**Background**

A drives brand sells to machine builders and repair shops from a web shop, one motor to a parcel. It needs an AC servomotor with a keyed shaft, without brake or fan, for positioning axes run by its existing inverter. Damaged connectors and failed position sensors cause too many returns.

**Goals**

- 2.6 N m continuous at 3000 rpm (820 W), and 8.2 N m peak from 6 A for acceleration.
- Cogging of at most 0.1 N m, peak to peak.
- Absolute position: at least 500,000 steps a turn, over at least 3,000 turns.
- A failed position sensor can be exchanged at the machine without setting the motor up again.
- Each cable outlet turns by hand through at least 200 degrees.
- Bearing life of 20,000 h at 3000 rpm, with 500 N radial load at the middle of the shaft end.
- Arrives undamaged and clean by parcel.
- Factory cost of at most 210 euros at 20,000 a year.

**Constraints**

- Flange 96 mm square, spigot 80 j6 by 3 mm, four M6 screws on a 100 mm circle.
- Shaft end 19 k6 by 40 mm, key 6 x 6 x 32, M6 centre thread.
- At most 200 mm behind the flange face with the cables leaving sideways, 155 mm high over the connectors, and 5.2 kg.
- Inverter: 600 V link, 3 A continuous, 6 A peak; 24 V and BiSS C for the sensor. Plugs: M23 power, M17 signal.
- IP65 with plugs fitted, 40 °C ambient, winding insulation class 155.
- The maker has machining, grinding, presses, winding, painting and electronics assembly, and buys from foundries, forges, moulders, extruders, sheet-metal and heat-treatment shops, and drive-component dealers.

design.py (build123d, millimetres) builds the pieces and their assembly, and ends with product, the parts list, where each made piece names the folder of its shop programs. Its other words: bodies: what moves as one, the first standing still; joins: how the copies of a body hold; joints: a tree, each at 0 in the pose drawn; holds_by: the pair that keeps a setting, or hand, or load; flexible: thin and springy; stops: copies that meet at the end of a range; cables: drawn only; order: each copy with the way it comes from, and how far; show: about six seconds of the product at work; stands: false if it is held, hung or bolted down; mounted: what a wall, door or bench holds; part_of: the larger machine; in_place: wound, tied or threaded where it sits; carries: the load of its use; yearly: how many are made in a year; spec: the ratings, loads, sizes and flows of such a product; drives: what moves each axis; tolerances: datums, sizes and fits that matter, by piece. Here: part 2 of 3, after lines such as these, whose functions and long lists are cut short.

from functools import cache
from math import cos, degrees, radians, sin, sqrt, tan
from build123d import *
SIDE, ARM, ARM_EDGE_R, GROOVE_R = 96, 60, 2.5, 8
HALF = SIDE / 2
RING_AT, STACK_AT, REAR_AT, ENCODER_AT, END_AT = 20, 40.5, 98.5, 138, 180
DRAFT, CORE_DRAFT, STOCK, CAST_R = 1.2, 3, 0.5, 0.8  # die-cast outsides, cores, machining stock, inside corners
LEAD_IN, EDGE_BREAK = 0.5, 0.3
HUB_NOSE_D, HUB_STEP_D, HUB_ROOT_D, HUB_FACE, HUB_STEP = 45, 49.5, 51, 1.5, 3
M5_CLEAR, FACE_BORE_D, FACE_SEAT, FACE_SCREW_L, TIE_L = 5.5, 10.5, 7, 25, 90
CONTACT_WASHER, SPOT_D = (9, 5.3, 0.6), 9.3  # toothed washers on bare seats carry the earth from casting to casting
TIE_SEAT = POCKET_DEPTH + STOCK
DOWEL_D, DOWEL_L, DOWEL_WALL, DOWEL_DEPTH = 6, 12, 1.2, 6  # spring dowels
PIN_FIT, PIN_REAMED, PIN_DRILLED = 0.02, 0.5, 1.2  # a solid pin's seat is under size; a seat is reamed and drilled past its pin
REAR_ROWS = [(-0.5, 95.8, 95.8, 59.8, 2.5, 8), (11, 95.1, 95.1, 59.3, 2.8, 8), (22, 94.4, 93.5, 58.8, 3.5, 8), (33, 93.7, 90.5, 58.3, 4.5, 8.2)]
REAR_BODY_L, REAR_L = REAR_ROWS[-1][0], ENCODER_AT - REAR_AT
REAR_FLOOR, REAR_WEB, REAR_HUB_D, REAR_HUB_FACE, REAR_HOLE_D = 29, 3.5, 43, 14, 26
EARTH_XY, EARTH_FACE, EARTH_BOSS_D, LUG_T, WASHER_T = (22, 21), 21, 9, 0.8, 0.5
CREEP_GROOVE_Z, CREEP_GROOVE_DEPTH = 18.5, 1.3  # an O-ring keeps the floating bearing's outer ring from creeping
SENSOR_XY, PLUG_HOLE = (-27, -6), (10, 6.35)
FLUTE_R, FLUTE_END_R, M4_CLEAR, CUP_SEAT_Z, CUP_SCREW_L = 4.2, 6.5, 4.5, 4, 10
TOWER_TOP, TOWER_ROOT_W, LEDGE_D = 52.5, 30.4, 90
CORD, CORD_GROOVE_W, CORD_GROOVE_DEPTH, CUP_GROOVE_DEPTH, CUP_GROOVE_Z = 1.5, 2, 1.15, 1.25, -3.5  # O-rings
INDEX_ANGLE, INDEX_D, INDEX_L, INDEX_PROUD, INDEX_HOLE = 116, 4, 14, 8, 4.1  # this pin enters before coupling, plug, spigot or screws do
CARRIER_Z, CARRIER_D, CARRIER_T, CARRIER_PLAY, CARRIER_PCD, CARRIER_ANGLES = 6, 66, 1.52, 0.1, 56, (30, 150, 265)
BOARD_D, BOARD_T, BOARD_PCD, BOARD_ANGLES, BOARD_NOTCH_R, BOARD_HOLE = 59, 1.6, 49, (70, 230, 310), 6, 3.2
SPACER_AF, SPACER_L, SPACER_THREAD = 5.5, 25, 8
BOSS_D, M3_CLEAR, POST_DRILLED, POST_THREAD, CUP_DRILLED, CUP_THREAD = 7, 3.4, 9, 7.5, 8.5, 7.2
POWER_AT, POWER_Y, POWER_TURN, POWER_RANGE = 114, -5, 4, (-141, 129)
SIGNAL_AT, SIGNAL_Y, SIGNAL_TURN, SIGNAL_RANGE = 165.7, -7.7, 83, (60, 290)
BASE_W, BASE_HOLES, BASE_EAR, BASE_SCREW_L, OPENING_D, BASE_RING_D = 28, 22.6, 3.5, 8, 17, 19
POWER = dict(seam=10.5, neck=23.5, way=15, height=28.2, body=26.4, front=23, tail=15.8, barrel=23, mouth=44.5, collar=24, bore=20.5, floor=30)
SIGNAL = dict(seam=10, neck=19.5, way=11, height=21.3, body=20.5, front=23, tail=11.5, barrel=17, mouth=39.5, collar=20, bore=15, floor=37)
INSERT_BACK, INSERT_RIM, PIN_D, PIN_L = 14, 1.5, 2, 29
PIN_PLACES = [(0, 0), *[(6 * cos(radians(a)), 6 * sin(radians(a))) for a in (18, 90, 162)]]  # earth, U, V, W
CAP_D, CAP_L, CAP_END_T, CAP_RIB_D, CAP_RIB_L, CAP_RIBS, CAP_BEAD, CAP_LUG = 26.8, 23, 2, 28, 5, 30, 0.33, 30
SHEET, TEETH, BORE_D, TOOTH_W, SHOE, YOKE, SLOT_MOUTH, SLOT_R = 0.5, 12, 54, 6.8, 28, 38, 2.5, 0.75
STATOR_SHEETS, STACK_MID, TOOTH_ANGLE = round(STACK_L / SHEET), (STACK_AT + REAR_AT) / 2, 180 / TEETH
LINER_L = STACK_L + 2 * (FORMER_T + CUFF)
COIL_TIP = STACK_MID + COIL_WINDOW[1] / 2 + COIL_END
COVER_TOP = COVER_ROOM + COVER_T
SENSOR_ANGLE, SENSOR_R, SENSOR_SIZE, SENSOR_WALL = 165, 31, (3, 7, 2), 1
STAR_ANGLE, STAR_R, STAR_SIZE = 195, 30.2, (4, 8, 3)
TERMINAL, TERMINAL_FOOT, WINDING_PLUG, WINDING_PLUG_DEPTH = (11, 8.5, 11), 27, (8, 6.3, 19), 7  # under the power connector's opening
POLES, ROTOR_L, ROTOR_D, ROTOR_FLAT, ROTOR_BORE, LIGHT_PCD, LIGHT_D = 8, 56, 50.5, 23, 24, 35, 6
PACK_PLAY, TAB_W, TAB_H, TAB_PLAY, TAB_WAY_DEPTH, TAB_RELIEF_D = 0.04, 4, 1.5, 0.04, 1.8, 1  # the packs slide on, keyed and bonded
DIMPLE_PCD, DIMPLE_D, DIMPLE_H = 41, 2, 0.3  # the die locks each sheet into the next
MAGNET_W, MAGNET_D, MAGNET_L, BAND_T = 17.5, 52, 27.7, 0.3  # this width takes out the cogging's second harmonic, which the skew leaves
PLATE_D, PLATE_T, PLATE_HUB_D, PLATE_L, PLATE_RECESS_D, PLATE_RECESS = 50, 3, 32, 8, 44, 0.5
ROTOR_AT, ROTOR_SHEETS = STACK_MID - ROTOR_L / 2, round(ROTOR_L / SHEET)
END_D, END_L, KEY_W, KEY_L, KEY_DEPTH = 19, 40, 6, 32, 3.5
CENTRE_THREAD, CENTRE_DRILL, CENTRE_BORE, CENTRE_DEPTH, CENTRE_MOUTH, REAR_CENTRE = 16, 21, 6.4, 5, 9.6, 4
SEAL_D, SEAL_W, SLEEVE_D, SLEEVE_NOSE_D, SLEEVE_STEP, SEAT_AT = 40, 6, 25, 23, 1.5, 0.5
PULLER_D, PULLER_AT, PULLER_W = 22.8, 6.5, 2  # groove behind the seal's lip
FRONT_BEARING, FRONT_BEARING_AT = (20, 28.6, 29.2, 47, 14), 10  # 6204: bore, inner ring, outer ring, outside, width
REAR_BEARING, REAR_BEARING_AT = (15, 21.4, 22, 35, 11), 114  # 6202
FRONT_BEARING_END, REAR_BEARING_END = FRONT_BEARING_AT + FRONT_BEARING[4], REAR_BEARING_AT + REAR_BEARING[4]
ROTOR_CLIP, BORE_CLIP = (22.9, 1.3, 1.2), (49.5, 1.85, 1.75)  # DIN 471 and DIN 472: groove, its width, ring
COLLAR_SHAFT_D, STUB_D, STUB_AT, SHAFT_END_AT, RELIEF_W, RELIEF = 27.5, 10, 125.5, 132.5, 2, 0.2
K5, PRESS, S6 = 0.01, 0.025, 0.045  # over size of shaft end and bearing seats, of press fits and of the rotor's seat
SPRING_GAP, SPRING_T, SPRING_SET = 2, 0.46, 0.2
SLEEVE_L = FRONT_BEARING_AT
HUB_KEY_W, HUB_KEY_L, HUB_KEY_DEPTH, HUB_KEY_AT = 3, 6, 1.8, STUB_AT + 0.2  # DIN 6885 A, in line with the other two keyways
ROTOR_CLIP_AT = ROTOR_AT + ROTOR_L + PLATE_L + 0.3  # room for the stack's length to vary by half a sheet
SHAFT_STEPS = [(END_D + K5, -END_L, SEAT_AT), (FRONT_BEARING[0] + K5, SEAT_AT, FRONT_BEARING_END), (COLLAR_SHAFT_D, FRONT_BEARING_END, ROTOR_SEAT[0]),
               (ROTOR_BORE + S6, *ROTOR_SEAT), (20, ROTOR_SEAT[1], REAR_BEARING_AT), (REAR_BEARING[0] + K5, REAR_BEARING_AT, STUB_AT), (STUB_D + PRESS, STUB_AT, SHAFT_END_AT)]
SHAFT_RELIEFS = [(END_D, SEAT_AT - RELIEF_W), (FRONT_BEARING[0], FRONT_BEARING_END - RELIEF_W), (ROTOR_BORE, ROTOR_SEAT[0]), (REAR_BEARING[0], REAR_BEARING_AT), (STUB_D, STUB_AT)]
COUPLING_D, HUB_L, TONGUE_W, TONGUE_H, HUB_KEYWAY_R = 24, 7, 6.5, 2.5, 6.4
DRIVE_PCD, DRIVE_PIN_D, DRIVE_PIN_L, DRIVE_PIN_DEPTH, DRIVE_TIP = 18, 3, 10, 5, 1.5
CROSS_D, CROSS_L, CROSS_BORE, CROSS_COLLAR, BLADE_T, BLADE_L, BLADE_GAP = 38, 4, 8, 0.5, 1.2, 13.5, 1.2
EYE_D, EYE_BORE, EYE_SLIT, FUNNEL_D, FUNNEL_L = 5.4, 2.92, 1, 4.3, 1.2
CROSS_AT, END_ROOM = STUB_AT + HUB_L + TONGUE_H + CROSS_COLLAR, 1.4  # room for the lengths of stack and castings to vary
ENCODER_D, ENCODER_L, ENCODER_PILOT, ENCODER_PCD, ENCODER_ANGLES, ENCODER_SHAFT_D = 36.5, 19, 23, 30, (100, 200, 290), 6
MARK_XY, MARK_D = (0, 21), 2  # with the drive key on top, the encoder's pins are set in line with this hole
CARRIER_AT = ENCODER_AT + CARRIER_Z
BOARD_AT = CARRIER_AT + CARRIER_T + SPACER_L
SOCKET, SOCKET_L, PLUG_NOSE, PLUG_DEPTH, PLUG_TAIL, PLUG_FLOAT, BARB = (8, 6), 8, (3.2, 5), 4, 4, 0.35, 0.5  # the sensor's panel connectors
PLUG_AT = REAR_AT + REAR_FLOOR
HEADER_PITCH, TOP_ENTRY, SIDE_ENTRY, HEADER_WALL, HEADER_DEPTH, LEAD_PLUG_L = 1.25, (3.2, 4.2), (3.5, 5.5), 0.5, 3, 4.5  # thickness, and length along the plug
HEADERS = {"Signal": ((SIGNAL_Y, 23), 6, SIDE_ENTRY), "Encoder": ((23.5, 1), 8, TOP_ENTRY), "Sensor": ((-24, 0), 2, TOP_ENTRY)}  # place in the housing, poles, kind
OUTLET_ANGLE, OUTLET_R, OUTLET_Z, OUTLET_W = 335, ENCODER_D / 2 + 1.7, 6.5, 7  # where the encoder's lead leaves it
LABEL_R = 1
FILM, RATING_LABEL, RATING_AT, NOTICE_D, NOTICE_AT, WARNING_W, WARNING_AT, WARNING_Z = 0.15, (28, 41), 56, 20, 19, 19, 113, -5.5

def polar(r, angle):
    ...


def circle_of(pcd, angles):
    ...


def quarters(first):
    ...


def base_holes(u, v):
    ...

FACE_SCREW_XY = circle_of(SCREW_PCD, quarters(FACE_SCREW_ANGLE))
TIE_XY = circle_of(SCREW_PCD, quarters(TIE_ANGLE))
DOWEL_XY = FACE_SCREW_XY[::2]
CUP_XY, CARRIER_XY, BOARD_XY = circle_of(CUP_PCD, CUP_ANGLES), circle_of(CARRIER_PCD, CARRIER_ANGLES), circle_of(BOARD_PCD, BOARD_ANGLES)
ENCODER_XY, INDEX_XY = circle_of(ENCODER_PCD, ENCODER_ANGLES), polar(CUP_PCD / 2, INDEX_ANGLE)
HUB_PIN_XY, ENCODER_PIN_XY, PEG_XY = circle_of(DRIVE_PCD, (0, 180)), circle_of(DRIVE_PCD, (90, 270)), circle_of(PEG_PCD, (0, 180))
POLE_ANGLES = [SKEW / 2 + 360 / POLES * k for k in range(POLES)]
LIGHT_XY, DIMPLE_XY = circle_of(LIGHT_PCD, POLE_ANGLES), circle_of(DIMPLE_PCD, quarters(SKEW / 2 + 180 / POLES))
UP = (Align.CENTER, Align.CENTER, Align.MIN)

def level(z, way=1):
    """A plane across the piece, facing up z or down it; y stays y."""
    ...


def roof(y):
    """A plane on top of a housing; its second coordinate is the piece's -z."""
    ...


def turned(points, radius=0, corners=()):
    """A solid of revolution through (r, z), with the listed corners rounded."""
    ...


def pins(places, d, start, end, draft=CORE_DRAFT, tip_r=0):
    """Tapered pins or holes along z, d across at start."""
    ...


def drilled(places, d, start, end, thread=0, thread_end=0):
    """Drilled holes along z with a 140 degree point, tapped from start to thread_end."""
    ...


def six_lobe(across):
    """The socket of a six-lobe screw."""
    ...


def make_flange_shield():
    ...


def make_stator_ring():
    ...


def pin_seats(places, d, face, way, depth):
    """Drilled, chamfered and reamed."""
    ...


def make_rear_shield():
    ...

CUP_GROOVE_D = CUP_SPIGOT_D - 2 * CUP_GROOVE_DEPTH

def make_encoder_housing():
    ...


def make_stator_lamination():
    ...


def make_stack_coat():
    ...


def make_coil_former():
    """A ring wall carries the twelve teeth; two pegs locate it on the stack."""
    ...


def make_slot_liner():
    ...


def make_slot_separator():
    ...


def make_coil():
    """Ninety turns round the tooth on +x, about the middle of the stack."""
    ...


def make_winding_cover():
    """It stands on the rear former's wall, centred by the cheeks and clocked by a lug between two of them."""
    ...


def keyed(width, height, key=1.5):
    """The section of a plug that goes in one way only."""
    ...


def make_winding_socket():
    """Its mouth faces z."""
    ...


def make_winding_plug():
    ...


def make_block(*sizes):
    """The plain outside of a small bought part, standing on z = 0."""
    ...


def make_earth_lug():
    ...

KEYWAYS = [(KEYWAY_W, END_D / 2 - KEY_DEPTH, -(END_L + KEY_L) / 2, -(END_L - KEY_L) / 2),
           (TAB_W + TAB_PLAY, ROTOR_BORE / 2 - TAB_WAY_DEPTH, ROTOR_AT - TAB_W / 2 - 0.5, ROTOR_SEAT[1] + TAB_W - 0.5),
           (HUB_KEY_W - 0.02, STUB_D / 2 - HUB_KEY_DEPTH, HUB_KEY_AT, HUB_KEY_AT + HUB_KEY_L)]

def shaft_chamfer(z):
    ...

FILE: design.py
def make_shaft():
    with BuildPart() as shaft:
        for d, start, end in SHAFT_STEPS:
            with Locations((0, 0, start)):
                Cylinder(d / 2, end - start, align=UP)
        for d, start, end in SHAFT_STEPS:  # lead-ins, on the end that a part goes on from
            for z in ([start] if end <= FRONT_BEARING_END else [start, end] if d == COLLAR_SHAFT_D else [end]):
                rim = [e for e in shaft.edges().filter_by(GeomType.CIRCLE) if abs(e.radius - d / 2) < 1e-4 and abs(e.arc_center.Z - z) < 1e-4]
                chamfer(rim, shaft_chamfer(z))
        grooves = [(d - 2 * RELIEF, z, RELIEF_W) for d, z in SHAFT_RELIEFS] + [(ROTOR_CLIP[0], ROTOR_CLIP_AT, ROTOR_CLIP[1])]
        for d, z, w in grooves:
            add(turned([(d / 2, z), (d / 2 + 1.5, z), (d / 2 + 1.5, z + w), (d / 2, z + w)]), mode=Mode.SUBTRACT)
        add(drilled([(0, 0)], 5, -END_L, CENTRE_DRILL - END_L, 6, CENTRE_THREAD - END_L), mode=Mode.SUBTRACT)
        cone = (CENTRE_MOUTH - CENTRE_BORE) / 2 / tan(radians(30))
        add(turned([(0, -END_L), (CENTRE_MOUTH / 2, -END_L), (CENTRE_BORE / 2, cone - END_L), (CENTRE_BORE / 2, CENTRE_DEPTH - END_L), (0, CENTRE_DEPTH - END_L)]), mode=Mode.SUBTRACT)
        add(turned([(0, SHAFT_END_AT), (REAR_CENTRE / 2, SHAFT_END_AT), (0, SHAFT_END_AT - REAR_CENTRE / 2 / tan(radians(30)))]), mode=Mode.SUBTRACT)
        for width, floor, start, end in KEYWAYS:
            with BuildSketch(roof(floor)):
                with Locations((0, -(start + end) / 2)):
                    SlotOverall(end - start, width, rotation=90)
            extrude(amount=width, mode=Mode.SUBTRACT)
    return shaft.part


def make_key(width, length):
    with BuildPart() as key:
        with BuildSketch():
            SlotOverall(length, width, rotation=90)
        extrude(amount=width)
        chamfer(key.edges().filter_by(Plane.XY), width / 20)
    return key.part


def rotor_points():
    """Eight flat seats for the magnets, with a rib between each two."""
    w = MAGNET_W / 2 + 0.1
    rib = sqrt((ROTOR_D / 2) ** 2 - w ** 2)
    return [tuple(Vector(p).rotate(Axis.Z, a))[:2] for a in POLE_ANGLES for p in ((rib, -w), (ROTOR_FLAT, -w), (ROTOR_FLAT, w), (rib, w))]


PACK_R = (ROTOR_BORE + S6 + PACK_PLAY) / 2
TAB_RELIEF_XY = [(side * (TAB_W / 2 + 0.4), sqrt(PACK_R ** 2 - (TAB_W / 2 + 0.4) ** 2)) for side in (-1, 1)]


def make_rotor_lamination():
    """The poles stand half the skew off the key tab, so that a pack which is turned over gives all of it."""
    with BuildPart() as sheet:
        with BuildSketch():
            Polygon(*rotor_points(), align=None)
            with Locations(*LIGHT_XY):
                Circle(LIGHT_D / 2, mode=Mode.SUBTRACT)
            Circle(PACK_R, mode=Mode.SUBTRACT)
            with Locations((0, ROTOR_BORE / 2)):
                RectangleRounded(TAB_W, 2 * TAB_H, 0.25)
            with Locations(*TAB_RELIEF_XY):
                Circle(TAB_RELIEF_D / 2, mode=Mode.SUBTRACT)
        extrude(amount=SHEET)
        with Locations(*DIMPLE_XY):
            Cylinder(DIMPLE_D / 2, SHEET + DIMPLE_H, align=UP)
            Cylinder(DIMPLE_D / 2, DIMPLE_H, align=UP, mode=Mode.SUBTRACT)
    return sheet.part


def make_ring(outside, bore, length):
    with BuildPart() as ring:
        with BuildSketch():
            Circle(outside / 2)
            Circle(bore / 2, mode=Mode.SUBTRACT)
        extrude(amount=length)
    return ring.part


def make_bearing_ring(bearing, outer):
    bore, inner_d, outer_d, outside, width = bearing
    seat, track, edge, play = (outside / 2, outer_d / 2, -0.6, 0.03) if outer else (bore / 2, inner_d / 2, 0.6, 0)
    bead, a, b = inner_d / 2 + 1.3 + play, width / 3 - play, 2 * width / 3 + play
    return turned([(seat + edge, 0), (track, 0), (track, a), (bead, a), (bead, b), (track, b), (track, width), (seat + edge, width), (seat, width - 0.6), (seat, 0.6)])


def make_balancing_plate():
    """Its rim lies on the pack, clear of the dimples; the hub keeps it square on the shaft. It goes on warm."""
    bore, hub, recess = ROTOR_BORE / 2, PLATE_HUB_D / 2, PLATE_RECESS_D / 2
    with BuildPart() as plate:
        add(turned([(bore + LEAD_IN, PLATE_RECESS), (recess, PLATE_RECESS), (recess + PLATE_RECESS, 0), (PLATE_D / 2, 0), (PLATE_D / 2, PLATE_T), (hub, PLATE_T), (hub, PLATE_L - LEAD_IN),
                    (hub - LEAD_IN, PLATE_L), (bore + LEAD_IN, PLATE_L), (bore, PLATE_L - LEAD_IN), (bore, PLATE_RECESS + LEAD_IN)]))
    return plate.part


def make_magnet():
    with BuildPart() as magnet:
        with BuildSketch():
            Circle(MAGNET_D / 2)
            with Locations((ROTOR_FLAT, 0)):
                Rectangle(10, MAGNET_W, align=(Align.MIN, Align.CENTER), mode=Mode.INTERSECT)
        extrude(amount=MAGNET_L)
    return magnet.part


def make_retaining_ring(seat_d, edge_d, centre_shift, t, lug_r):
    """A ring to DIN 471 or DIN 472 as it sits in its groove."""
    with BuildPart() as ring:
        with BuildSketch():
            with Locations((0, 0 if seat_d > edge_d else centre_shift)):
                Circle(max(seat_d, edge_d) / 2)
            with Locations((0, centre_shift if seat_d > edge_d else 0)):
                Circle(min(seat_d, edge_d) / 2, mode=Mode.SUBTRACT)
            with Locations(*circle_of(2 * lug_r, (90 - degrees(4 / lug_r), 90 + degrees(4 / lug_r)))):
                Circle(2.1)
                Circle(0.9, mode=Mode.SUBTRACT)
            Rectangle(3.4, 40, align=(Align.CENTER, Align.MIN), mode=Mode.SUBTRACT)
        extrude(amount=t)
    return ring.part


def make_wave_spring():
    """Three waves, 4.6 high when free; drawn a little into its seats"""
    rise = (SPRING_GAP + SPRING_SET - SPRING_T) / 2
    rims = [Edge.make_spline([Vector(*polar(r, 15 * k), rise * (1 + cos(radians(45 * k))) - SPRING_SET / 2) for k in range(24)], periodic=True) for r in (13.9, 17.2)]
    with BuildPart() as spring:
        extrude(Face.make_surface_from_curves(*rims), amount=SPRING_T, dir=(0, 0, 1))
    return spring.part


SLEEVE_BORE = FRONT_BEARING[0] + K5 - PRESS


def make_seal_sleeve():
    bore, r = SLEEVE_BORE / 2, SLEEVE_D / 2
    with BuildPart() as sleeve:
        add(turned([(bore, 0), (SLEEVE_NOSE_D / 2 - 0.2, 0), (SLEEVE_NOSE_D / 2, 0.2), (SLEEVE_NOSE_D / 2, SLEEVE_STEP), (r - 0.3, SLEEVE_STEP), (r, SLEEVE_STEP + 0.6), (r, SLEEVE_L),
                    (bore + LEAD_IN, SLEEVE_L), (bore, SLEEVE_L - LEAD_IN)]))
        with Locations((0, 0, PULLER_AT)):
            add(make_ring(SLEEVE_D + 1, PULLER_D, PULLER_W), mode=Mode.SUBTRACT)
    return sleeve.part


def make_shaft_seal():
    r, lip = SEAL_D / 2 + 0.1, SLEEVE_D / 2 - 0.15  # its rubber jacket is 0.2 over the bore
    with BuildPart() as seal:
        add(turned([(r, 0.3), (r - 1.2, 0.3), (r - 1.6, 3.5), (15.8, 3.5), (15.4, 1.3), (14.6, 1.3), (14.2, 1.9), (13.2, 1.9), (lip, 2.7), (lip, 3.5), (13.6, 4.8),
                    (13.6, SEAL_W), (r - 0.5, SEAL_W), (r, SEAL_W - 1)]))
    return seal.part


def make_coupling_hub():
    with BuildPart() as hub:
        add(turned([(STUB_D / 2 + LEAD_IN, 0), (COUPLING_D / 2, 0), (COUPLING_D / 2, HUB_L + TONGUE_H), (STUB_D / 2, HUB_L + TONGUE_H), (STUB_D / 2, LEAD_IN)]))
        with Locations((0, 0, HUB_L)):
            with GridLocations(0, TONGUE_W + COUPLING_D, 1, 2):
                Box(2 * COUPLING_D, COUPLING_D, TONGUE_H, align=UP, mode=Mode.SUBTRACT)
        Box(HUB_KEY_W, HUB_KEYWAY_R, HUB_L, align=(Align.CENTER, Align.MIN, Align.MIN), mode=Mode.SUBTRACT)
        add(pin_seats(HUB_PIN_XY, DRIVE_PIN_D - PIN_FIT, HUB_L + TONGUE_H, -1, DRIVE_PIN_DEPTH), mode=Mode.SUBTRACT)
    return hub.part


def make_coupling_cross():
    """A disc with four eyes, each at the end of a blade that is stiff round the axis and soft across it. A slit lets the eye bend open over its pin, by 0.7% strain."""
    r, middle, bore = DRIVE_PCD / 2, CROSS_L / 2, EYE_BORE / 2
    with BuildSketch() as window:
        with Locations((r, 0)):
            Circle(EYE_D / 2 + BLADE_GAP)
        with Locations((r, BLADE_L / 2)):
            Rectangle(BLADE_T, BLADE_L, mode=Mode.SUBTRACT)
            with GridLocations(BLADE_T + BLADE_GAP, 0, 2, 1):
                SlotOverall(BLADE_L, BLADE_GAP, rotation=90)
        with Locations((r, 0)):
            Circle(EYE_D / 2, mode=Mode.SUBTRACT)
        fillet([v for v in window.vertices() if 1 < v.Y < BLADE_L / 2], 0.5)
    with BuildPart() as cross:
        add(turned([(CROSS_BORE / 2 + 0.05, 0), (CROSS_D / 2 - 0.05, 0), (CROSS_D / 2, middle), (CROSS_D / 2 - 0.05, CROSS_L), (CROSS_BORE / 2 + 0.05, CROSS_L), (CROSS_BORE / 2, middle)]))
        with BuildSketch(level(middle)):
            with PolarLocations(0, 4):
                add(window.sketch)
        extrude(amount=middle, both=True, taper=-0.6, mode=Mode.SUBTRACT)
        eyes = HUB_PIN_XY + ENCODER_PIN_XY
        add(pins(eyes, EYE_D - 0.2, 0, -CROSS_COLLAR))
        with Locations(*eyes):
            add(turned([(0, -CROSS_COLLAR), (bore + LEAD_IN, -CROSS_COLLAR), (bore + 0.02, 0.3), (bore, middle), (bore + 0.01, CROSS_L - FUNNEL_L), (FUNNEL_D / 2, CROSS_L), (0, CROSS_L)]), mode=Mode.SUBTRACT)
        with BuildSketch(level(middle)):
            with PolarLocations(r + EYE_D / 4 + 0.3, 4):
                Rectangle(EYE_D / 2, EYE_SLIT)
        extrude(amount=middle + CROSS_COLLAR, both=True, taper=-0.6, mode=Mode.SUBTRACT)
    return cross.part


# Encoder module

def make_encoder_body():
    with BuildPart() as body:
        add(turned([(ENCODER_SHAFT_D / 2 + 0.03, -CARRIER_T), (ENCODER_PILOT / 2 - 0.4, -CARRIER_T), (ENCODER_PILOT / 2 - 0.03, 0.4 - CARRIER_T), (ENCODER_PILOT / 2 - 0.03, 0),
                    (ENCODER_D / 2, 0), (ENCODER_D / 2, ENCODER_L - 1), (ENCODER_D / 2 - 1, ENCODER_L), (0, ENCODER_L), (0, 12), (14, 12), (14, 10), (ENCODER_SHAFT_D / 2 + 0.03, 10)]))
        add(drilled(ENCODER_XY, 3, 0, 7), mode=Mode.SUBTRACT)
        with Locations((*polar(OUTLET_R - 0.3, OUTLET_ANGLE), OUTLET_Z)):
            Box(4.6, OUTLET_W, 5, rotation=(0, 0, OUTLET_ANGLE))
    return body.part


def make_encoder_shaft():
    """Its flange has two pointed pins, which find the cross's funnels from 1.6 aside or 10 degrees out."""
    seat, r, flange = CARRIER_AT + CARRIER_T, DRIVE_PIN_D / 2, ENCODER_PILOT / 2 - 0.5
    head, tip = STUB_AT + HUB_L + TONGUE_H + DRIVE_PIN_L - DRIVE_PIN_DEPTH + END_ROOM - seat, STUB_AT + HUB_L + END_ROOM - seat
    with BuildPart() as shaft:
        add(turned([(0, head), (flange, head), (flange, -CARRIER_T - 0.2), (ENCODER_SHAFT_D / 2, -CARRIER_T - 0.2), (ENCODER_SHAFT_D / 2, 10.1),
                    (13.5, 10.1), (13.5, 11.1), (0, 11.1)]))
        with Locations(*ENCODER_PIN_XY):
            add(turned([(0, tip), (0.5, tip), (r, tip + DRIVE_TIP), (r, head), (0, head)]))
    return shaft.part


def make_encoder_carrier():
    with BuildPart() as carrier:
        with BuildSketch():
            Circle(CARRIER_D / 2)
            Circle(ENCODER_PILOT / 2, mode=Mode.SUBTRACT)
            with Locations(*CARRIER_XY, *ENCODER_XY, *BOARD_XY):
                Circle(M3_CLEAR / 2, mode=Mode.SUBTRACT)
            with Locations(MARK_XY):
                Circle(MARK_D / 2, mode=Mode.SUBTRACT)
            with Locations(SENSOR_XY):
                RectangleRounded(SOCKET[1], SOCKET[0], 0.8, mode=Mode.SUBTRACT)
        extrude(amount=CARRIER_T)
    return carrier.part


def barbs(width, z, reach):
    """A panel connector's two catches, which spring out behind its wall."""
    with BuildPart(mode=Mode.PRIVATE) as pair:
        with BuildSketch(Plane.XZ):
            Polygon((-width / 2 - reach, z), (width / 2 + reach, z), (width / 2, z + 2.5), (-width / 2, z + 2.5), align=None)
        extrude(amount=1.5, both=True)
    return pair.part


def plug_nose():
    with BuildSketch(mode=Mode.PRIVATE) as nose:
        Rectangle(*PLUG_NOSE)
        chamfer(nose.vertices().group_by(Axis.X)[-1], 1)  # key
    return nose.sketch


def make_sensor_socket():
    with BuildPart() as socket:
        with BuildSketch():
            RectangleRounded(SOCKET[1] - 0.1, SOCKET[0] - 0.1, 0.8)
        extrude(amount=SOCKET_L)
        with BuildSketch():
            RectangleRounded(SOCKET[1] + 1.6, SOCKET[0] + 1.6, 0.8)
        extrude(amount=-1)
        add(barbs(SOCKET[1] - 0.1, CARRIER_T + 0.05, BARB))
        with BuildSketch(level(-1)):
            add(plug_nose())
        extrude(amount=PLUG_DEPTH + 1.7, mode=Mode.SUBTRACT)
        with BuildSketch(level(-1)):  # funnel
            Rectangle(PLUG_NOSE[0] + 1.8, PLUG_NOSE[1] + 1.8)
        extrude(amount=0.9, taper=45, mode=Mode.SUBTRACT)
    return socket.part


def make_sensor_plug():
    """It floats in the rear shield's web, and finds the socket as the encoder module goes on."""
    length, width = (size - 2 * PLUG_FLOAT for size in PLUG_HOLE)
    with BuildPart() as plug:
        with BuildSketch():
            SlotOverall(length + 2.4, width + 1.8, rotation=90)
        extrude(amount=-PLUG_TAIL)
        with BuildSketch():
            SlotOverall(length, width, rotation=90)
        extrude(amount=CARRIER_AT - PLUG_AT - 3)
        add(barbs(width, REAR_WEB + 0.2, PLUG_FLOAT + BARB))
        with BuildSketch():
            add(plug_nose())
        extrude(amount=CARRIER_AT - PLUG_AT + PLUG_DEPTH)
    return plug.part


def from_front(places):
    return [(-x, y) for x, y in places]


def make_board_spacer():
    with BuildPart() as spacer:
        with BuildSketch():
            RegularPolygon(SPACER_AF / 2, 6, major_radius=False)
        extrude(amount=SPACER_L)
        add(drilled([(0, 0)], 3, 0, SPACER_THREAD) + drilled([(0, 0)], 3, SPACER_L, SPACER_L - SPACER_THREAD), mode=Mode.SUBTRACT)
    return spacer.part


def make_interface_board():
    """Its parts stand on top, which faces the encoder: the board's x is the housing's -x."""
    with BuildPart() as board:
        with BuildSketch() as outline:
            Circle(BOARD_D / 2)
            with Locations(*from_front(circle_of(CARRIER_PCD + 1, CARRIER_ANGLES))):
                Circle(BOARD_NOTCH_R, mode=Mode.SUBTRACT)
            with Locations(*from_front(BOARD_XY)):
                Circle(BOARD_HOLE / 2, mode=Mode.SUBTRACT)
        extrude(amount=BOARD_T)
    return board.part


def header_size(name):
    _, poles, kind = HEADERS[name]
    return ((poles - 1) * HEADER_PITCH + 3, *kind)


def make_lead_plug(name, grip=0.04):
    """It is thicker than its socket by grip."""
    width, thickness, _ = header_size(name)
    with BuildPart() as plug:
        with BuildSketch():
            add(keyed(width - 2 * HEADER_WALL, thickness - 2 * HEADER_WALL + grip, 0.6))
        extrude(amount=LEAD_PLUG_L)
    return plug.part


def make_header(name):
    """A keyed board socket; its mouth faces z."""
    size = header_size(name)
    with BuildPart() as header:
        add(make_block(*size))
        with Locations((0, 0, size[2] - HEADER_DEPTH)):
            add(make_lead_plug(name, grip=0), mode=Mode.SUBTRACT)
        chamfer(header.faces().sort_by(Axis.Z)[-1].inner_wires()[0].edges(), 0.15)
    return header.part


# Connectors: z up from the seat, the barrel toward -x

def swivel_spigot(c, play=0):
    r, top = c["way"] / 2 + 1.5 + play, c["seam"] + 4.5 + play
    return turned([(0, c["seam"] - 1), (r, c["seam"] - 1), (r, top - 2.5 - 2 * play), (r + 0.7, top - 2.5 - 2 * play), (r + 0.7, top - 1), (r, top - 1), (r, top), (0, top)])


def stop_sector(c, start, end, play=0):
    """A piece of the ring in which the base's stop lug runs."""
    with BuildPart(mode=Mode.PRIVATE) as sector:
        with BuildSketch(Plane.XZ.rotated((0, 0, start))):
            with Locations((c["way"] / 2 + 1, c["seam"] - 0.5)):
                Rectangle(1.6 + play, 1.7 + play, align=Align.MIN)
        revolve(axis=Axis.Z, revolution_arc=end - start)
    return sector.part


def make_connector_base(c):
    with BuildPart() as base:
        with BuildSketch():
            RectangleRounded(BASE_W, BASE_W, 2.5)
        extrude(amount=c["seam"])
        add(turned([(0, 0), (20, 0), (20, BASE_EAR), (c["neck"] / 2 + 0.3, c["seam"] - 1.3), (c["neck"] / 2, c["seam"] - 1.3), (c["neck"] / 2, c["seam"]), (0, c["seam"])]), mode=Mode.INTERSECT)
        with BuildSketch(level(BASE_EAR)):
            with PolarLocations(BASE_HOLES / sqrt(2) + 3, 4, 45):
                SlotCenterToCenter(6, 6.4)
        extrude(amount=c["seam"], mode=Mode.SUBTRACT)
        with Locations(*base_holes(0, 0)):
            Cylinder(3.2 / 2, BASE_EAR, align=UP, mode=Mode.SUBTRACT)
        with Locations((-BASE_W / 2 + 0.5, -2, BASE_EAR)):  # index lug
            Box(4, 3, c["seam"] - BASE_EAR - 0.5, align=(Align.MIN, Align.CENTER, Align.MIN))
        add([swivel_spigot(c), stop_sector(c, -10, 10)])
        Cylinder(c["way"] / 2, 30, align=UP, mode=Mode.SUBTRACT)
        add(make_ring(BASE_RING_D + 2 * CORD_GROOVE_W - 0.2, BASE_RING_D - 0.2, CORD_GROOVE_DEPTH), mode=Mode.SUBTRACT)
    return base.part


def make_connector_elbow(c, swing):
    d, h, tail, neck = c["body"], c["height"], c["tail"], c["neck"]
    # Rows of x in tail lengths, then width, height and corner radius in body diameters
    rows = [(-0.8, 1, 1, 0.49), (-0.45, 1, 1, 0.485), (-0.1, 0.985, 1, 0.46), (0.25, 0.92, 1, 0.4), (0.55, 0.78, 1, 0.31), (0.82, 0.56, 0.99, 0.21), (1, 0.28, 0.93, 0.11)]
    with BuildPart() as elbow:
        for x, w, t, r in rows:
            with BuildSketch(Plane.YZ.offset(x * tail)):
                with Locations((0, h)):
                    RectangleRounded(w * d, t * d, r * d)
        loft()
        extrude(elbow.faces().sort_by(Axis.X)[0], amount=c["front"] + rows[0][0] * tail)
        with Locations((0, 0, c["seam"] + 0.2)):
            Cylinder(neck / 2, h - c["seam"] - 2, align=UP)
        for a in (8, 26, 42, 56, 124, 138, 154, 172):  # grip lines along both flanks
            y, z = polar(d / 2 + 0.2, a)
            with Locations(((tail - c["front"]) / 2 + 1.5, y, h + z)):
                Cylinder(0.45, tail + c["front"] - 3, rotation=(0, 90, 0), mode=Mode.SUBTRACT)
        with Locations((-0.15 * d, 0, h - 0.22 * d)):  # spanner pads
            Box(0.22 * d, 0.97 * d, 0.26 * d)
        with Locations((0.74 * tail, 0, c["seam"] + 3)):  # the lid's step at the tail
            with GridLocations(0, 0.86 * d, 1, 2):
                Box(tail, d / 2, h - c["seam"] - 1, align=(Align.MIN, Align.CENTER, Align.MIN), mode=Mode.SUBTRACT)
        with BuildSketch(level(h + d / 2 - 0.5)):  # the lid's screw
            with Locations((0.68 * tail, 0)):
                Circle(0.115 * d)
                Circle(0.1 * d, mode=Mode.SUBTRACT)
                add(six_lobe(0.1 * d))
        extrude(amount=2, mode=Mode.SUBTRACT)
        add(along_barrel(c) * turned([(0, 0), (c["bore"] / 2 - 1, 0), (c["bore"] / 2 - 1, INSERT_BACK), (c["bore"] / 2 + 0.8, INSERT_BACK), *barrel_seat(c), (0, c["front"])]), mode=Mode.SUBTRACT)
        Cylinder(c["way"] / 2, h + c["way"] / 3, align=UP, mode=Mode.SUBTRACT)
        add([swivel_spigot(c, 0.03), stop_sector(c, -swing[1] - 10, -swing[0] + 10, 0.1)], mode=Mode.SUBTRACT)
    return elbow.part


def along_barrel(c):
    return Plane((0, 0, c["height"]), x_dir=(0, -1, 0), z_dir=(-1, 0, 0)).location


def barrel_seat(c):
    """The barrel's tail, with the bead that the elbow is crimped over."""
    r, z = c["bore"] / 2 + 0.8, INSERT_BACK + INSERT_RIM
    return [(r, z), (r + 0.5, z), (r + 0.5, z + 2), (r, z + 2), (r, c["front"])]


def insert_rim(c):
    """The insert's back, with the rim that is shut in behind the barrel."""
    r = c["bore"] / 2
    return [(0, INSERT_BACK), (r + 0.8, INSERT_BACK), (r + 0.8, INSERT_BACK + INSERT_RIM), (r, INSERT_BACK + INSERT_RIM)]


def make_connector_barrel(c):
    r, front, mouth = c["barrel"] / 2, c["front"], c["mouth"]
    thread = [p for k in range(6) for p in ((r, front + 5 + k), (r - 0.5, front + 5.45 + k), (r, front + 5.9 + k))]
    with BuildPart() as barrel:
        add(turned([(c["bore"] / 2, INSERT_BACK + INSERT_RIM), *barrel_seat(c), (c["collar"] / 2, front), (c["collar"] / 2, front + 1.8), (r - 0.4, front + 2.4), (r - 0.4, front + 3.8),
                    (r, front + 4.2), *thread, (r, mouth - 0.4), (r - 0.4, mouth), (c["bore"] / 2, mouth)]))
        with BuildSketch(level(front + 4.5)):  # tracks of the quick lock
            with PolarLocations(r + 0.4, 3, 30):
                Rectangle(2, 3)
        extrude(amount=7.5, mode=Mode.SUBTRACT)
    return barrel.part


def make_power_insert():
    r, c = POWER["bore"] / 2, POWER
    with BuildPart() as insert:
        add(turned([*insert_rim(c), (r, c["mouth"] - 0.3), (r - 1, c["mouth"] - 0.3), (r - 1, c["floor"]), (0, c["floor"])]))
        add([Pos(*xy, INSERT_BACK - 1) * make_power_pin() for xy in PIN_PLACES], mode=Mode.SUBTRACT)
    return insert.part


def make_power_pin():
    """A crimp barrel, the collar by which the insert catches it, and the contact."""
    r = PIN_D / 2
    return turned([(0, 0), (r + 0.4, 0), (r + 0.4, 8), (r + 1, 8), (r + 1, 11), (r, 11), (r, PIN_L - 0.8), (0.4, PIN_L), (0, PIN_L)])


def make_signal_insert():
    r, c = SIGNAL["bore"] / 2, SIGNAL
    with BuildPart() as insert:
        add(turned([*insert_rim(c), (r, c["floor"] - 6), (r - 1.5, c["floor"] - 6), (r - 1.5, c["floor"] + 1.5), (r - 3, c["floor"] + 1.5), (r - 3, c["floor"]), (0, c["floor"])]))
        with BuildSketch(level(c["floor"])):  # a cross keeps the pairs apart
            with PolarLocations(0, 2, 45, 180):
                Rectangle(2 * r - 5, 1)
        extrude(amount=1.5)
        with Locations((0, 0, c["floor"])):
            with Locations(*circle_of(6.4, quarters(-18) + quarters(18))):
                Hole(0.5, 5)
    return insert.part


def make_protective_cap():
    """Its closed end lies on z = 0. Two lugs snap into the groove behind the barrel's thread, while the skirt gives to an oval."""
    r, barrel, collar = CAP_D / 2, POWER["barrel"] / 2, POWER["collar"] / 2
    with BuildPart() as cap:
        add(turned([(0, 0), (r - 0.1, 0), (r, CAP_RIB_L), (r - 0.25, CAP_L), (collar + 0.15, CAP_L), (collar + 0.1, CAP_L - 1.4), (barrel + 0.3, CAP_L - 4),
                    (barrel + 0.12, CAP_END_T), (0, CAP_END_T)], 0.3, (7,)))
        for a in (0, 180):
            with BuildSketch(Plane.XZ.rotated((0, 0, a - CAP_LUG / 2))):
                Polygon((barrel + 0.5, CAP_L - 4.25), (barrel + 0.8, CAP_L - 2), (barrel + 0.6, CAP_L - 1.6), (barrel - CAP_BEAD, CAP_L - 2.8), (barrel - CAP_BEAD, CAP_L - 3.25), align=None)
            revolve(axis=Axis.Z, revolution_arc=CAP_LUG)
        with BuildSketch(level(CAP_RIB_L, -1)):
            with PolarLocations(CAP_RIB_D / 2 - 1, CAP_RIBS):
                Rectangle(2, 2)
        extrude(amount=CAP_RIB_L, taper=2)
        with BuildSketch():  # two arcs in its face
            Circle(10)
            Circle(6, mode=Mode.SUBTRACT)
            Rectangle(CAP_D, 2.5, mode=Mode.SUBTRACT)
        extrude(amount=0.3, taper=10, mode=Mode.SUBTRACT)
    return cap.part


# Labels and standard parts

def make_rating_label():
    with BuildPart() as label:
        with BuildSketch():
            RectangleRounded(*RATING_LABEL, LABEL_R)
        extrude(amount=FILM)
    return label.part


def make_notice_label():
    with BuildPart() as label:
        Cylinder(NOTICE_D / 2, FILM, align=UP)
    return label.part

def make_warning_label():
    with BuildPart() as label:
        with BuildSketch() as triangle:
            RegularPolygon(WARNING_W / sqrt(3), 3, rotation=90)
            fillet(triangle.vertices(), LABEL_R)
        extrude(amount=FILM)
    return label.part


SCREW_HEADS = {3: (5.5, 2.8), 4: (7, 3.95), 5: (8.5, 4.5)}  # ISO 14579: head, socket
PITCH = {3: 0.5, 4: 0.7, 5: 0.8, 6: 1}


def make_screw(d, length):
    head, socket = SCREW_HEADS[d]
    with BuildPart() as screw:
        add(turned([(0, -length), (0.38 * d, -length), (d / 2, 0.12 * d - length), (d / 2, 0), (head / 2, 0), (head / 2, 0.9 * d), (head / 2 - 0.1 * d, d), (0, d)]))
        with BuildSketch(level(d)):
            add(six_lobe(socket))
        extrude(amount=-0.45 * d, mode=Mode.SUBTRACT)
    return screw.part


def make_pan_screw(d, length):
    """To ISO 14583."""
    r, h = 0.93 * d, 0.8 * d
    with BuildPart() as screw:
        add(turned([(0, -length), (0.38 * d, -length), (d / 2, 0.12 * d - length), (d / 2, 0), (r, 0), (r, 0.75 * h), (0.55 * r, h), (0, h)], 0.3 * d, (5,)))
        with BuildSketch(level(h)):
            add(six_lobe(SCREW_HEADS[d][1]))
        extrude(amount=-0.4 * d, mode=Mode.SUBTRACT)
    return screw.part


def make_dowel():
    """A slotted spring pin to ISO 8752, 6.5 across when free; drawn a little into its seats"""
    r, bore = DOWEL_D / 2 + 0.02, DOWEL_D / 2 - DOWEL_WALL
    with BuildPart() as dowel:
        add(turned([(bore, 0), (r - 0.3, 0), (r, 1), (r, DOWEL_L - 1), (r - 0.3, DOWEL_L), (bore, DOWEL_L)]))
        Box(DOWEL_D, 0.3, DOWEL_L, align=(Align.MIN, Align.CENTER, Align.MIN), mode=Mode.SUBTRACT)
    return dowel.part


def make_pin(d, length):
    """To ISO 2338."""
    r = d / 2
    return turned([(0, 0), (r - 0.3, 0), (r, 0.5), (r, length - 0.5), (r - 0.3, length), (0, length)])


def make_o_ring(bore):
    with BuildPart() as ring:
        Torus((bore + CORD) / 2, CORD / 2)
    return ring.part


# Places in the product

def at(station, x=0, y=0, turn=0):
    """On the shaft's line, z to the rear."""
    return Plane((station, 0, HALF), x_dir=(0, 1, 0), z_dir=(1, 0, 0)).location * Pos(x, y) * Rot(0, 0, turn)


def facing_front(station, x=0, y=0, turn=0):
    return at(station, x, y) * Rot(0, 180, 0) * Rot(0, 0, turn)


def facing_up(station, x, y):
    return at(station, x) * roof(y).location


def header_place(name):
    """The signal header looks up the tower, the others toward the carrier."""
    (x, y), _, (thickness, length) = HEADERS[name]
    return facing_up(BOARD_AT - thickness / 2, x, y - length / 2) if name == "Signal" else facing_front(BOARD_AT, x, y, 90)


def plug_place(name):
    return header_place(name) * Pos(0, 0, header_size(name)[2] - HEADER_DEPTH)


POWER_SEAT, SIGNAL_SEAT = Pos(POWER_AT, POWER_Y, SIDE), Pos(SIGNAL_AT, SIGNAL_Y, HALF + TOWER_TOP)
POWER_ELBOW, SIGNAL_ELBOW = POWER_SEAT * Rot(0, 0, POWER_TURN), SIGNAL_SEAT * Rot(0, 0, SIGNAL_TURN)
POWER_BARREL, SIGNAL_BARREL = POWER_ELBOW * along_barrel(POWER), SIGNAL_ELBOW * along_barrel(SIGNAL)
TOOTH_ANGLES = [TOOTH_ANGLE + 360 / TEETH * k for k in range(TEETH)]
SENSOR, STAR = at(COIL_TIP + SENSOR_WALL, *polar(SENSOR_R, SENSOR_ANGLE), SENSOR_ANGLE), at(COIL_TIP, *polar(STAR_R, STAR_ANGLE), STAR_ANGLE)
WINDING_SOCKET = facing_up(COIL_TIP + COVER_TOP + TERMINAL[1] / 2, POWER_Y, TERMINAL_FOOT)
WINDING_PLUG_SEAT = WINDING_SOCKET * Pos(0, 0, TERMINAL[2] - WINDING_PLUG_DEPTH)
EARTH_LUG = facing_front(REAR_AT + EARTH_FACE - WASHER_T, *EARTH_XY, 245)
PACK_SHEETS, ROTOR_MID = ROTOR_SHEETS // 2, ROTOR_AT + ROTOR_L / 2
FLANK_SLOPE = (REAR_ROWS[0][1] - REAR_ROWS[-1][1]) / 2 / (REAR_BODY_L + STOCK)
WARNING_SEAT = Plane((WARNING_AT, (WARNING_AT - REAR_AT + STOCK) * FLANK_SLOPE - REAR_ROWS[0][1] / 2 - 0.02, HALF + WARNING_Z), x_dir=(1, FLANK_SLOPE, 0), z_dir=(FLANK_SLOPE, -1, 0)).location
NOTICE_SEAT = Pos(NOTICE_AT, 0, SIDE - (NOTICE_AT - NOTICE_D / 2 + STOCK) * tan(radians(DRAFT)))

if __name__ == "__main__":
    stator_lamination, rotor_lamination, former, liner, coil = make_stator_lamination(), make_rotor_lamination(), make_coil_former(), make_slot_liner(), make_coil()
    magnet, plate, dowel, pin, base_ring = make_magnet(), make_balancing_plate(), make_dowel(), make_power_pin(), make_o_ring(BASE_RING_D)
    face_screw, tie_bolt, cup_screw = make_screw(5, FACE_SCREW_L), make_screw(5, TIE_L), make_screw(4, CUP_SCREW_L)
    base_screw, carrier_screw, short_screw, board_screw = make_pan_screw(3, BASE_SCREW_L), make_screw(3, 8), make_screw(3, 6), make_pan_screw(3, 6)
    separator, contact_washer, drive_pin, spacer = make_slot_separator(), make_ring(*CONTACT_WASHER), make_pin(DRIVE_PIN_D, DRIVE_PIN_L), make_board_spacer()
    assembly = Compound(children=[
        at(0) * make_flange_shield(),  # Flange shield-1
        at(RING_AT) * make_stator_ring(),  # Stator ring-1
        at(REAR_AT) * make_rear_shield(),  # Rear shield-1
        at(ENCODER_AT) * make_encoder_housing(),  # Encoder housing-1
        *[at(STACK_AT + k * SHEET) * stator_lamination for k in range(STATOR_SHEETS)],  # Stator lamination
        at(STACK_AT) * make_stack_coat(),  # Stack coat-1
        *[place * former for place in (facing_front(STACK_AT), at(REAR_AT))],  # Coil former
        *[at(STACK_MID - LINER_L / 2, turn=a - TOOTH_ANGLE) * liner for a in TOOTH_ANGLES],  # Slot liner
        *[at(STACK_MID - LINER_L / 2, turn=a - TOOTH_ANGLE) * separator for a in TOOTH_ANGLES],  # Slot separator
        *[at(STACK_MID, turn=a) * coil for a in TOOTH_ANGLES],  # Coil
        at(COIL_TIP) * make_winding_cover(),  # Winding cover-1
        SENSOR * make_block(*SENSOR_SIZE),  # Temperature sensor-1
        STAR * make_block(*STAR_SIZE),  # Star crimp-1
        WINDING_SOCKET * make_winding_socket(),  # Winding socket-1
        WINDING_PLUG_SEAT * make_winding_plug(),  # Winding plug-1
        EARTH_LUG * make_earth_lug(),  # Earth lug-1
        facing_front(REAR_AT + EARTH_FACE, *EARTH_XY) * make_ring(8, 4.3, WASHER_T),  # Earth washer-1
        facing_front(REAR_AT + EARTH_FACE - LUG_T - WASHER_T, *EARTH_XY) * make_screw(4, 8),  # Earth screw-1
        *[at(face - DOWEL_DEPTH, *xy) * dowel for face in (STACK_AT, REAR_AT) for xy in DOWEL_XY],  # Dowel
        *[facing_front(seat, *xy) * contact_washer for seat, places in ((RING_AT + TIE_SEAT, TIE_XY), (FACE_SEAT, FACE_SCREW_XY)) for xy in places],  # Contact washer
        *[facing_front(RING_AT + TIE_SEAT - CONTACT_WASHER[2], *xy) * tie_bolt for xy in TIE_XY],  # Tie bolt
        *[facing_front(FACE_SEAT - CONTACT_WASHER[2], *xy) * face_screw for xy in FACE_SCREW_XY],  # Face screw
        at(0) * make_shaft(),  # Shaft-1
        facing_up(-END_L / 2, 0, END_D / 2 - KEY_DEPTH) * make_key(KEY_W, KEY_L),  # Key-1
        facing_up(HUB_KEY_AT + HUB_KEY_L / 2, 0, STUB_D / 2 - HUB_KEY_DEPTH) * make_key(HUB_KEY_W, HUB_KEY_L),  # Hub key-1
        *[pack * Pos(0, 0, k * SHEET) * rotor_lamination for pack in (facing_front(ROTOR_MID), at(ROTOR_MID)) for k in range(PACK_SHEETS)],  # Rotor lamination
        *[place * plate for place in (facing_front(ROTOR_AT), at(ROTOR_AT + ROTOR_L))],  # Balancing plate
        *[pack * Pos(0, 0, (ROTOR_L / 2 - MAGNET_L) / 2) * Rot(0, 0, a) * magnet for pack in (facing_front(ROTOR_MID), at(ROTOR_MID)) for a in POLE_ANGLES],  # Magnet
        at(ROTOR_AT) * make_ring(MAGNET_D + 2 * BAND_T, MAGNET_D, ROTOR_L),  # Retaining band-1
        at(FRONT_BEARING_AT) * make_bearing_ring(FRONT_BEARING, outer=False),  # Front bearing inner ring-1
        at(FRONT_BEARING_AT) * make_bearing_ring(FRONT_BEARING, outer=True),  # Front bearing outer ring-1
        at(REAR_BEARING_AT) * make_bearing_ring(REAR_BEARING, outer=False),  # Rear bearing inner ring-1
        at(REAR_BEARING_AT) * make_bearing_ring(REAR_BEARING, outer=True),  # Rear bearing outer ring-1
        at(REAR_AT + CREEP_GROOVE_Z + CORD_GROOVE_W / 2) * make_o_ring(REAR_BEARING[3] + CREEP_GROOVE_DEPTH - CORD),  # Bearing O-ring-1
        at(ROTOR_CLIP_AT) * make_retaining_ring(ROTOR_CLIP[0], 27.6, -0.65, ROTOR_CLIP[2], 14),  # Rotor retaining ring-1
        at(FRONT_BEARING_END) * make_retaining_ring(BORE_CLIP[0], 42.7, 1, BORE_CLIP[2], 21.2),  # Bore retaining ring-1
        at(REAR_BEARING_END) * make_wave_spring(),  # Wave spring-1
        at(0) * make_seal_sleeve(),  # Seal sleeve-1
        at(HUB_FACE) * make_shaft_seal(),  # Shaft seal-1
        at(STUB_AT) * make_coupling_hub(),  # Coupling hub-1
        *[at(STUB_AT + HUB_L + TONGUE_H - DRIVE_PIN_DEPTH, *xy) * drive_pin for xy in HUB_PIN_XY],  # Drive pin
        at(CROSS_AT) * make_coupling_cross(),  # Coupling cross-1
        at(CARRIER_AT) * make_encoder_carrier(),  # Encoder carrier-1
        at(CARRIER_AT + CARRIER_T) * make_encoder_body(),  # Encoder body-1
        at(CARRIER_AT + CARRIER_T) * make_encoder_shaft(),  # Encoder shaft-1
        *[facing_front(CARRIER_AT, *xy) * short_screw for xy in ENCODER_XY],  # Encoder screw
        *[facing_front(CARRIER_AT, *xy) * carrier_screw for xy in CARRIER_XY],  # Carrier screw
        at(CARRIER_AT, *SENSOR_XY) * make_sensor_socket(),  # Sensor socket-1
        at(PLUG_AT, *SENSOR_XY) * make_sensor_plug(),  # Sensor plug-1
        facing_front(BOARD_AT + BOARD_T) * make_interface_board(),  # Interface board-1
        header_place("Signal") * make_header("Signal"),  # Signal header-1
        header_place("Encoder") * make_header("Encoder"),  # Encoder header-1
        header_place("Sensor") * make_header("Sensor"),  # Sensor header-1
        plug_place("Signal") * make_lead_plug("Signal"),  # Signal lead plug-1
        plug_place("Encoder") * make_lead_plug("Encoder"),  # Encoder lead plug-1
        plug_place("Sensor") * make_lead_plug("Sensor"),  # Sensor lead plug-1
        *[at(CARRIER_AT + CARRIER_T, *xy) * spacer for xy in BOARD_XY],  # Board spacer
        *[place * board_screw for xy in BOARD_XY for place in (facing_front(CARRIER_AT, *xy), at(BOARD_AT + BOARD_T, *xy))],  # Board screw
        at(ENCODER_AT + INDEX_PROUD - INDEX_L, *INDEX_XY) * make_pin(INDEX_D, INDEX_L),  # Index pin-1
        at(ENCODER_AT + CUP_GROOVE_Z + CORD_GROOVE_W / 2) * make_o_ring(CUP_GROOVE_D),  # Housing O-ring-1
        *[at(ENCODER_AT + CUP_SEAT_Z, *xy) * cup_screw for xy in CUP_XY],  # Housing screw
        POWER_SEAT * make_connector_base(POWER),  # Power base-1
        POWER_ELBOW * make_connector_elbow(POWER, POWER_RANGE),  # Power elbow-1
        POWER_BARREL * make_connector_barrel(POWER),  # Power barrel-1
        POWER_BARREL * make_power_insert(),  # Power insert-1
        *[POWER_BARREL * Pos(*xy, INSERT_BACK - 1) * pin for xy in PIN_PLACES],  # Power pin
        POWER_BARREL * Pos(0, 0, POWER["mouth"] + CAP_END_T) * Rot(180, 0, 0) * make_protective_cap(),  # Protective cap-1
        SIGNAL_SEAT * make_connector_base(SIGNAL),  # Signal base-1
        SIGNAL_ELBOW * make_connector_elbow(SIGNAL, SIGNAL_RANGE),  # Signal elbow-1
        SIGNAL_BARREL * make_connector_barrel(SIGNAL),  # Signal barrel-1
        SIGNAL_BARREL * make_signal_insert(),  # Signal insert-1
        *[seat * Pos(0, 0, CORD_GROOVE_DEPTH / 2) * base_ring for seat in (POWER_SEAT, SIGNAL_SEAT)],  # Connector O-ring
        *[seat * Pos(*xy, BASE_EAR) * base_screw for seat in (POWER_SEAT, SIGNAL_SEAT) for xy in base_holes(0, 0)],  # Connector screw
        Pos(RATING_AT, 0, SIDE) * make_rating_label(),  # Rating label-1
        NOTICE_SEAT * make_notice_label(),  # Notice label-1
        WARNING_SEAT * make_warning_label(),  # Warning label-1
    ])


# The product

def copies(piece, count):
    return [f"{piece}-{k + 1}" for k in range(count)]


def put(names, way, travel):
    return {"put": [names] if isinstance(names, str) else names, "from": way, "travel": travel}


def world(place, point=(0, 0, 0)):
    return [round(v, 2) for v in (place * Pos(*point)).position]


def heading(place, way):
    return [round(v, 3) for v in (place * Pos(*way)).position - place.position]


def on_circle(station, r, angle, along=0, around=0):
    """A cable's point on the frame, heading along the shaft and round it."""
    place = at(station, *polar(r, angle), angle)
    return ["frame", world(place), heading(place, (0, around, along))]


def screw_entry(d, length, finish, standard="ISO 14579", plain=0, lock=", with locking patch"):
    """plain is the length of its bare shank."""
    return {"bought": f"{standard} M{d}x{length} six-lobe socket screw, 8.8{lock}", "material": "bolt steel 23MnB4", "finish": finish,
            "threads": [{"male": True, "d": d, "pitch": PITCH[d], "from": [0, 0, -plain], "to": [0, 0, -length]}]}


def tapped(d, places, start, end):
    return [{"male": False, "d": d, "pitch": PITCH[d], "from": [x, y, start], "to": [x, y, end]} for x, y in places]


FRONT, REAR, TOP = [-1, 0, 0], [1, 0, 0], [0, 0, 1]
PAINT = "#48595d paint"  # anthracite
POWER_UNIT = "M23 size 1 rotatable angled power socket, 4 pins, 630 V 28 A, friction swivel"
SIGNAL_UNIT = "M17 rotatable angled signal socket, 8 poles, 60 V 3.6 A, friction swivel"
ENCODER_UNIT = "optical absolute encoder 36, 20 bit by 4096 turns, BiSS C, with Pt1000 input and data memory, 5 V 0.5 W, 120 C"
FRONT_BEARING_UNIT, REAR_BEARING_UNIT = (f"deep-groove ball bearing {size}-2RZ C3, sealed, 150 C grease for life" for size in (6204, 6202))
STATOR, ROTOR = copies("Stator lamination", STATOR_SHEETS), copies("Rotor lamination", ROTOR_SHEETS)
COILS, LINERS, MAGNETS, PINS = copies("Coil", TEETH), copies("Slot liner", TEETH), copies("Magnet", 2 * POLES), copies("Power pin", 4)
POWER_HEAD = ["Power elbow-1", "Power barrel-1", "Power insert-1", *PINS]
SIGNAL_HEAD = ["Signal elbow-1", "Signal barrel-1", "Signal insert-1"]
SEPARATORS, PACKS = copies("Slot separator", TEETH), (ROTOR[:PACK_SHEETS], ROTOR[PACK_SHEETS:])
HEADER_COPIES, BASE_SCREWS, BOARD_SCREWS, WASHERS = [f"{name} header-1" for name in HEADERS], copies("Connector screw", 8), copies("Board screw", 6), copies("Contact washer", 8)
PHASES = [(135, 30), (105, 33.3), (75, 36.6)]  # first coil of W, V and U, and the radius of the links to every third tooth
PLUG_PINS = (0, 3, 2, 1)  # earth, W, V, U round the winding's plug: the sequence U, V, W turns the shaft clockwise, seen from the drive end (IEC 60034-8)
LINK_AT, TAIL_AT, LOOP_AT = COIL_TIP + 2.5, COIL_TIP + 1.2, COIL_TIP + COVER_TOP + 2.5  # links and tails lie under the winding cover, slack on it


def base_screws(names):
    return [{"put": [name], "path": [[0, 0, BASE_SCREW_L + 0.05], [2 * x, 2 * y, 0]]} for name, (x, y) in zip(names, base_holes(0, 0))]


def spiral(seat, r, start, turn, top, bottom):
    """Slack that winds down a connector's neck, so that its plug can be fitted first and its elbow can swivel."""
    steps, fall = round(turn / 60), (top - bottom) / radians(turn) / r
    return [on_frame(seat * Rot(0, 0, start + turn * k / steps), (r, 0, top + (bottom - top) * k / steps), (0, 1, -fall)) for k in range(steps + 1)]


def power_lead(pin, start):
    """From a pin's crimp, round the elbow and down its neck to the plug."""
    return [["power elbow", world(POWER_BARREL, (*PIN_PLACES[pin], INSERT_BACK - 1)), heading(POWER_BARREL, (0, 0, -1))],
            *spiral(POWER_SEAT, 5.5, start, 360, 21, 8), on_frame(WINDING_PLUG_SEAT, (*polar(2.1, start + 90), WINDING_PLUG[2]), (0, 0, -1))]


def signal_pair(start):
    """From the insert, round the elbow and down the tower to the plug."""
    return [["signal elbow", world(SIGNAL_BARREL, (*polar(3, start), INSERT_BACK)), heading(SIGNAL_BARREL, (0, 0, -1))],
            ["signal elbow", world(SIGNAL_SEAT, (*polar(1.5, start - 90), 9)), [0, 0, -1]],
            *spiral(SIGNAL_SEAT, 6, start, 540, -2, -17), into_header("Signal", (start / 120 - 1) * 2 * HEADER_PITCH)]


def wire(d, colour, *through):
    return {"d": d, "finish": f"{colour} silicone", "through": list(through)}


def on_frame(place, point, way):
    return ["frame", world(place, point), heading(place, way)]


def into_header(name, aside=0):
    return on_frame(plug_place(name), (aside, 0, LEAD_PLUG_L), (0, 0, -1))


def loop(r, start, end, station, rise=0):
    """Slack, laid round the shaft's line."""
    steps = max(1, round(abs(end - start) / 35))
    return [on_circle(station + rise * k / steps, r, start + (end - start) * k / steps, around=1 if end > start else -1) for k in range(steps + 1)]


def link(r, start, end):
    """From a coil's end, up and round over the other coils."""
    return [on_circle(COIL_TIP, r, start, along=1), *loop(r, start - 8, end + 8, LINK_AT)]


def into_star(side, aside=0):
    return on_frame(STAR, (aside, side * STAR_SIZE[1] / 2, STAR_SIZE[2] / 2), (0, -side, 0))


def tail(k):
    """From a phase's first coil to its contact in the winding's socket."""
    (a, r), x = PHASES[k], POWER_Y + 3 * (k - 1)
    return [on_circle(COIL_TIP, r, a + 4, along=1), *([on_circle(TAIL_AT, 31.7, (a + 100) / 2, around=k - 1)] if k != 1 else []),
            on_frame(at(COIL_TIP + COVER_TOP), (x, TERMINAL_FOOT + TERMINAL[2] / 2 - 1, 0), (0, 0, 1))]


# Rails: three phases from the inverter's 600 V link, 3 A continuous and 6 A peak, on pins U, V, W of the M23 socket, by 0.75 mm2 leads
#   and a keyed plug to the winding's socket and the coils in star.
# Earth from the middle pin, by the same plug, to the lug on a bare face of the rear shield. The spring dowels bite into the core's bare holes,
#   and tie bolts and face screws lead it on through their contact washers to stator ring and flange.
# 24 V, 0.1 A from the inverter, with a clock pair and a data pair, by the M17 socket and the signal lead to J1 of the interface board and its 0.5 A fuse.
# 5 V, 0.2 A from the board's converter, by J2 and the encoder lead to the encoder. The inverter clocks the encoder through the board's two line drivers;
# The Pt1000 reaches J3 by a plug in the rear shield, which meets the carrier's socket as the encoder module goes on, and the encoder reads it.
#   Its own 4 kV sleeve and the winding cover each part it from the winding.
# There is no brake, fan or stop button: the inverter takes the torque off.
CABLES = [
    *[wire(1.8, "black" if pin else "green", *power_lead(pin, start)) for pin, start in zip(PLUG_PINS, quarters(45))],
    *[wire(0.9, "yellow", *tail(k)) for k in range(3)],
    wire(1.8, "green", on_frame(WINDING_SOCKET, (TERMINAL[0] / 2, -2, 3), (1, 0, 0)), *loop(36.8, 62, -8, LOOP_AT + 2.5), on_frame(at(LOOP_AT + 2.5, turn=-18), (31.4, 0, 0), (-1, 0, 0)),
         on_circle(LOOP_AT + 2.5, 26.3, -4, around=1), on_frame(EARTH_LUG, (12, 0, 1.8), (-1, 0, 0))),
    *[wire(0.9, "yellow", *link(r, a - 4, a - 86), on_circle(COIL_TIP, r, a - 86, along=-1)) for first, r in PHASES for a in (first, first - 90, first - 180)],
    wire(0.9, "yellow", on_circle(COIL_TIP, PHASES[0][1], PHASES[0][0] + 86, along=1), into_star(1, -0.7)),
    wire(0.9, "yellow", on_circle(COIL_TIP, PHASES[1][1], PHASES[1][0] + 86, along=1), on_circle(TAIL_AT, PHASES[1][1], STAR_ANGLE - 10, around=-1), into_star(-1, 1)),
    wire(0.9, "yellow", on_circle(COIL_TIP, 35.2, PHASES[2][0] + 86, along=1), *loop(35.2, SENSOR_ANGLE, SENSOR_ANGLE + 10, TAIL_AT), into_star(-1, -0.7)),
    *[wire(1.8, "grey", *signal_pair(start)) for start in (0, 120, 240)],
    wire(3, "black", on_frame(at(CARRIER_AT + CARRIER_T, turn=OUTLET_ANGLE), (OUTLET_R, OUTLET_W / 2, OUTLET_Z), (0, 1, 0)), into_header("Encoder")),
    wire(1.6, "white", on_frame(SENSOR, (0, 0, SENSOR_SIZE[2]), (0, 0, 1)), *loop(36, 185, 290, LOOP_AT), on_frame(at(LOOP_AT, turn=300), (31, 0, 0), (-1, 0, 0)),
         *loop(26, 289, 219, LOOP_AT), on_frame(at(PLUG_AT), (*SENSOR_XY, -PLUG_TAIL), (0, 0, 1))),
    wire(1.6, "white", on_frame(at(CARRIER_AT), (*SENSOR_XY, SOCKET_L), (0, 0, 1)), into_header("Sensor")),
]

product = {
    "name": "AC servomotor, 96 flange, 2.6 N m at 3000 rpm",
    "yearly": 20000,
    "part_of": "machine axis",
    "stands": False,
    "mounted": ["Flange shield-1"],
    "pieces": {
        "Flange shield": {"folder": "flange_shield", "material": "aluminium A380", "finish": "aluminium"},  # the finish of its masked front; its sides are painted
        "Stator ring": {"folder": "stator_ring", "material": "aluminium A380", "finish": PAINT},
        "Rear shield": {"folder": "rear_shield", "material": "aluminium A380", "finish": PAINT},
        "Encoder housing": {"folder": "encoder_housing", "material": "aluminium A380", "finish": PAINT},
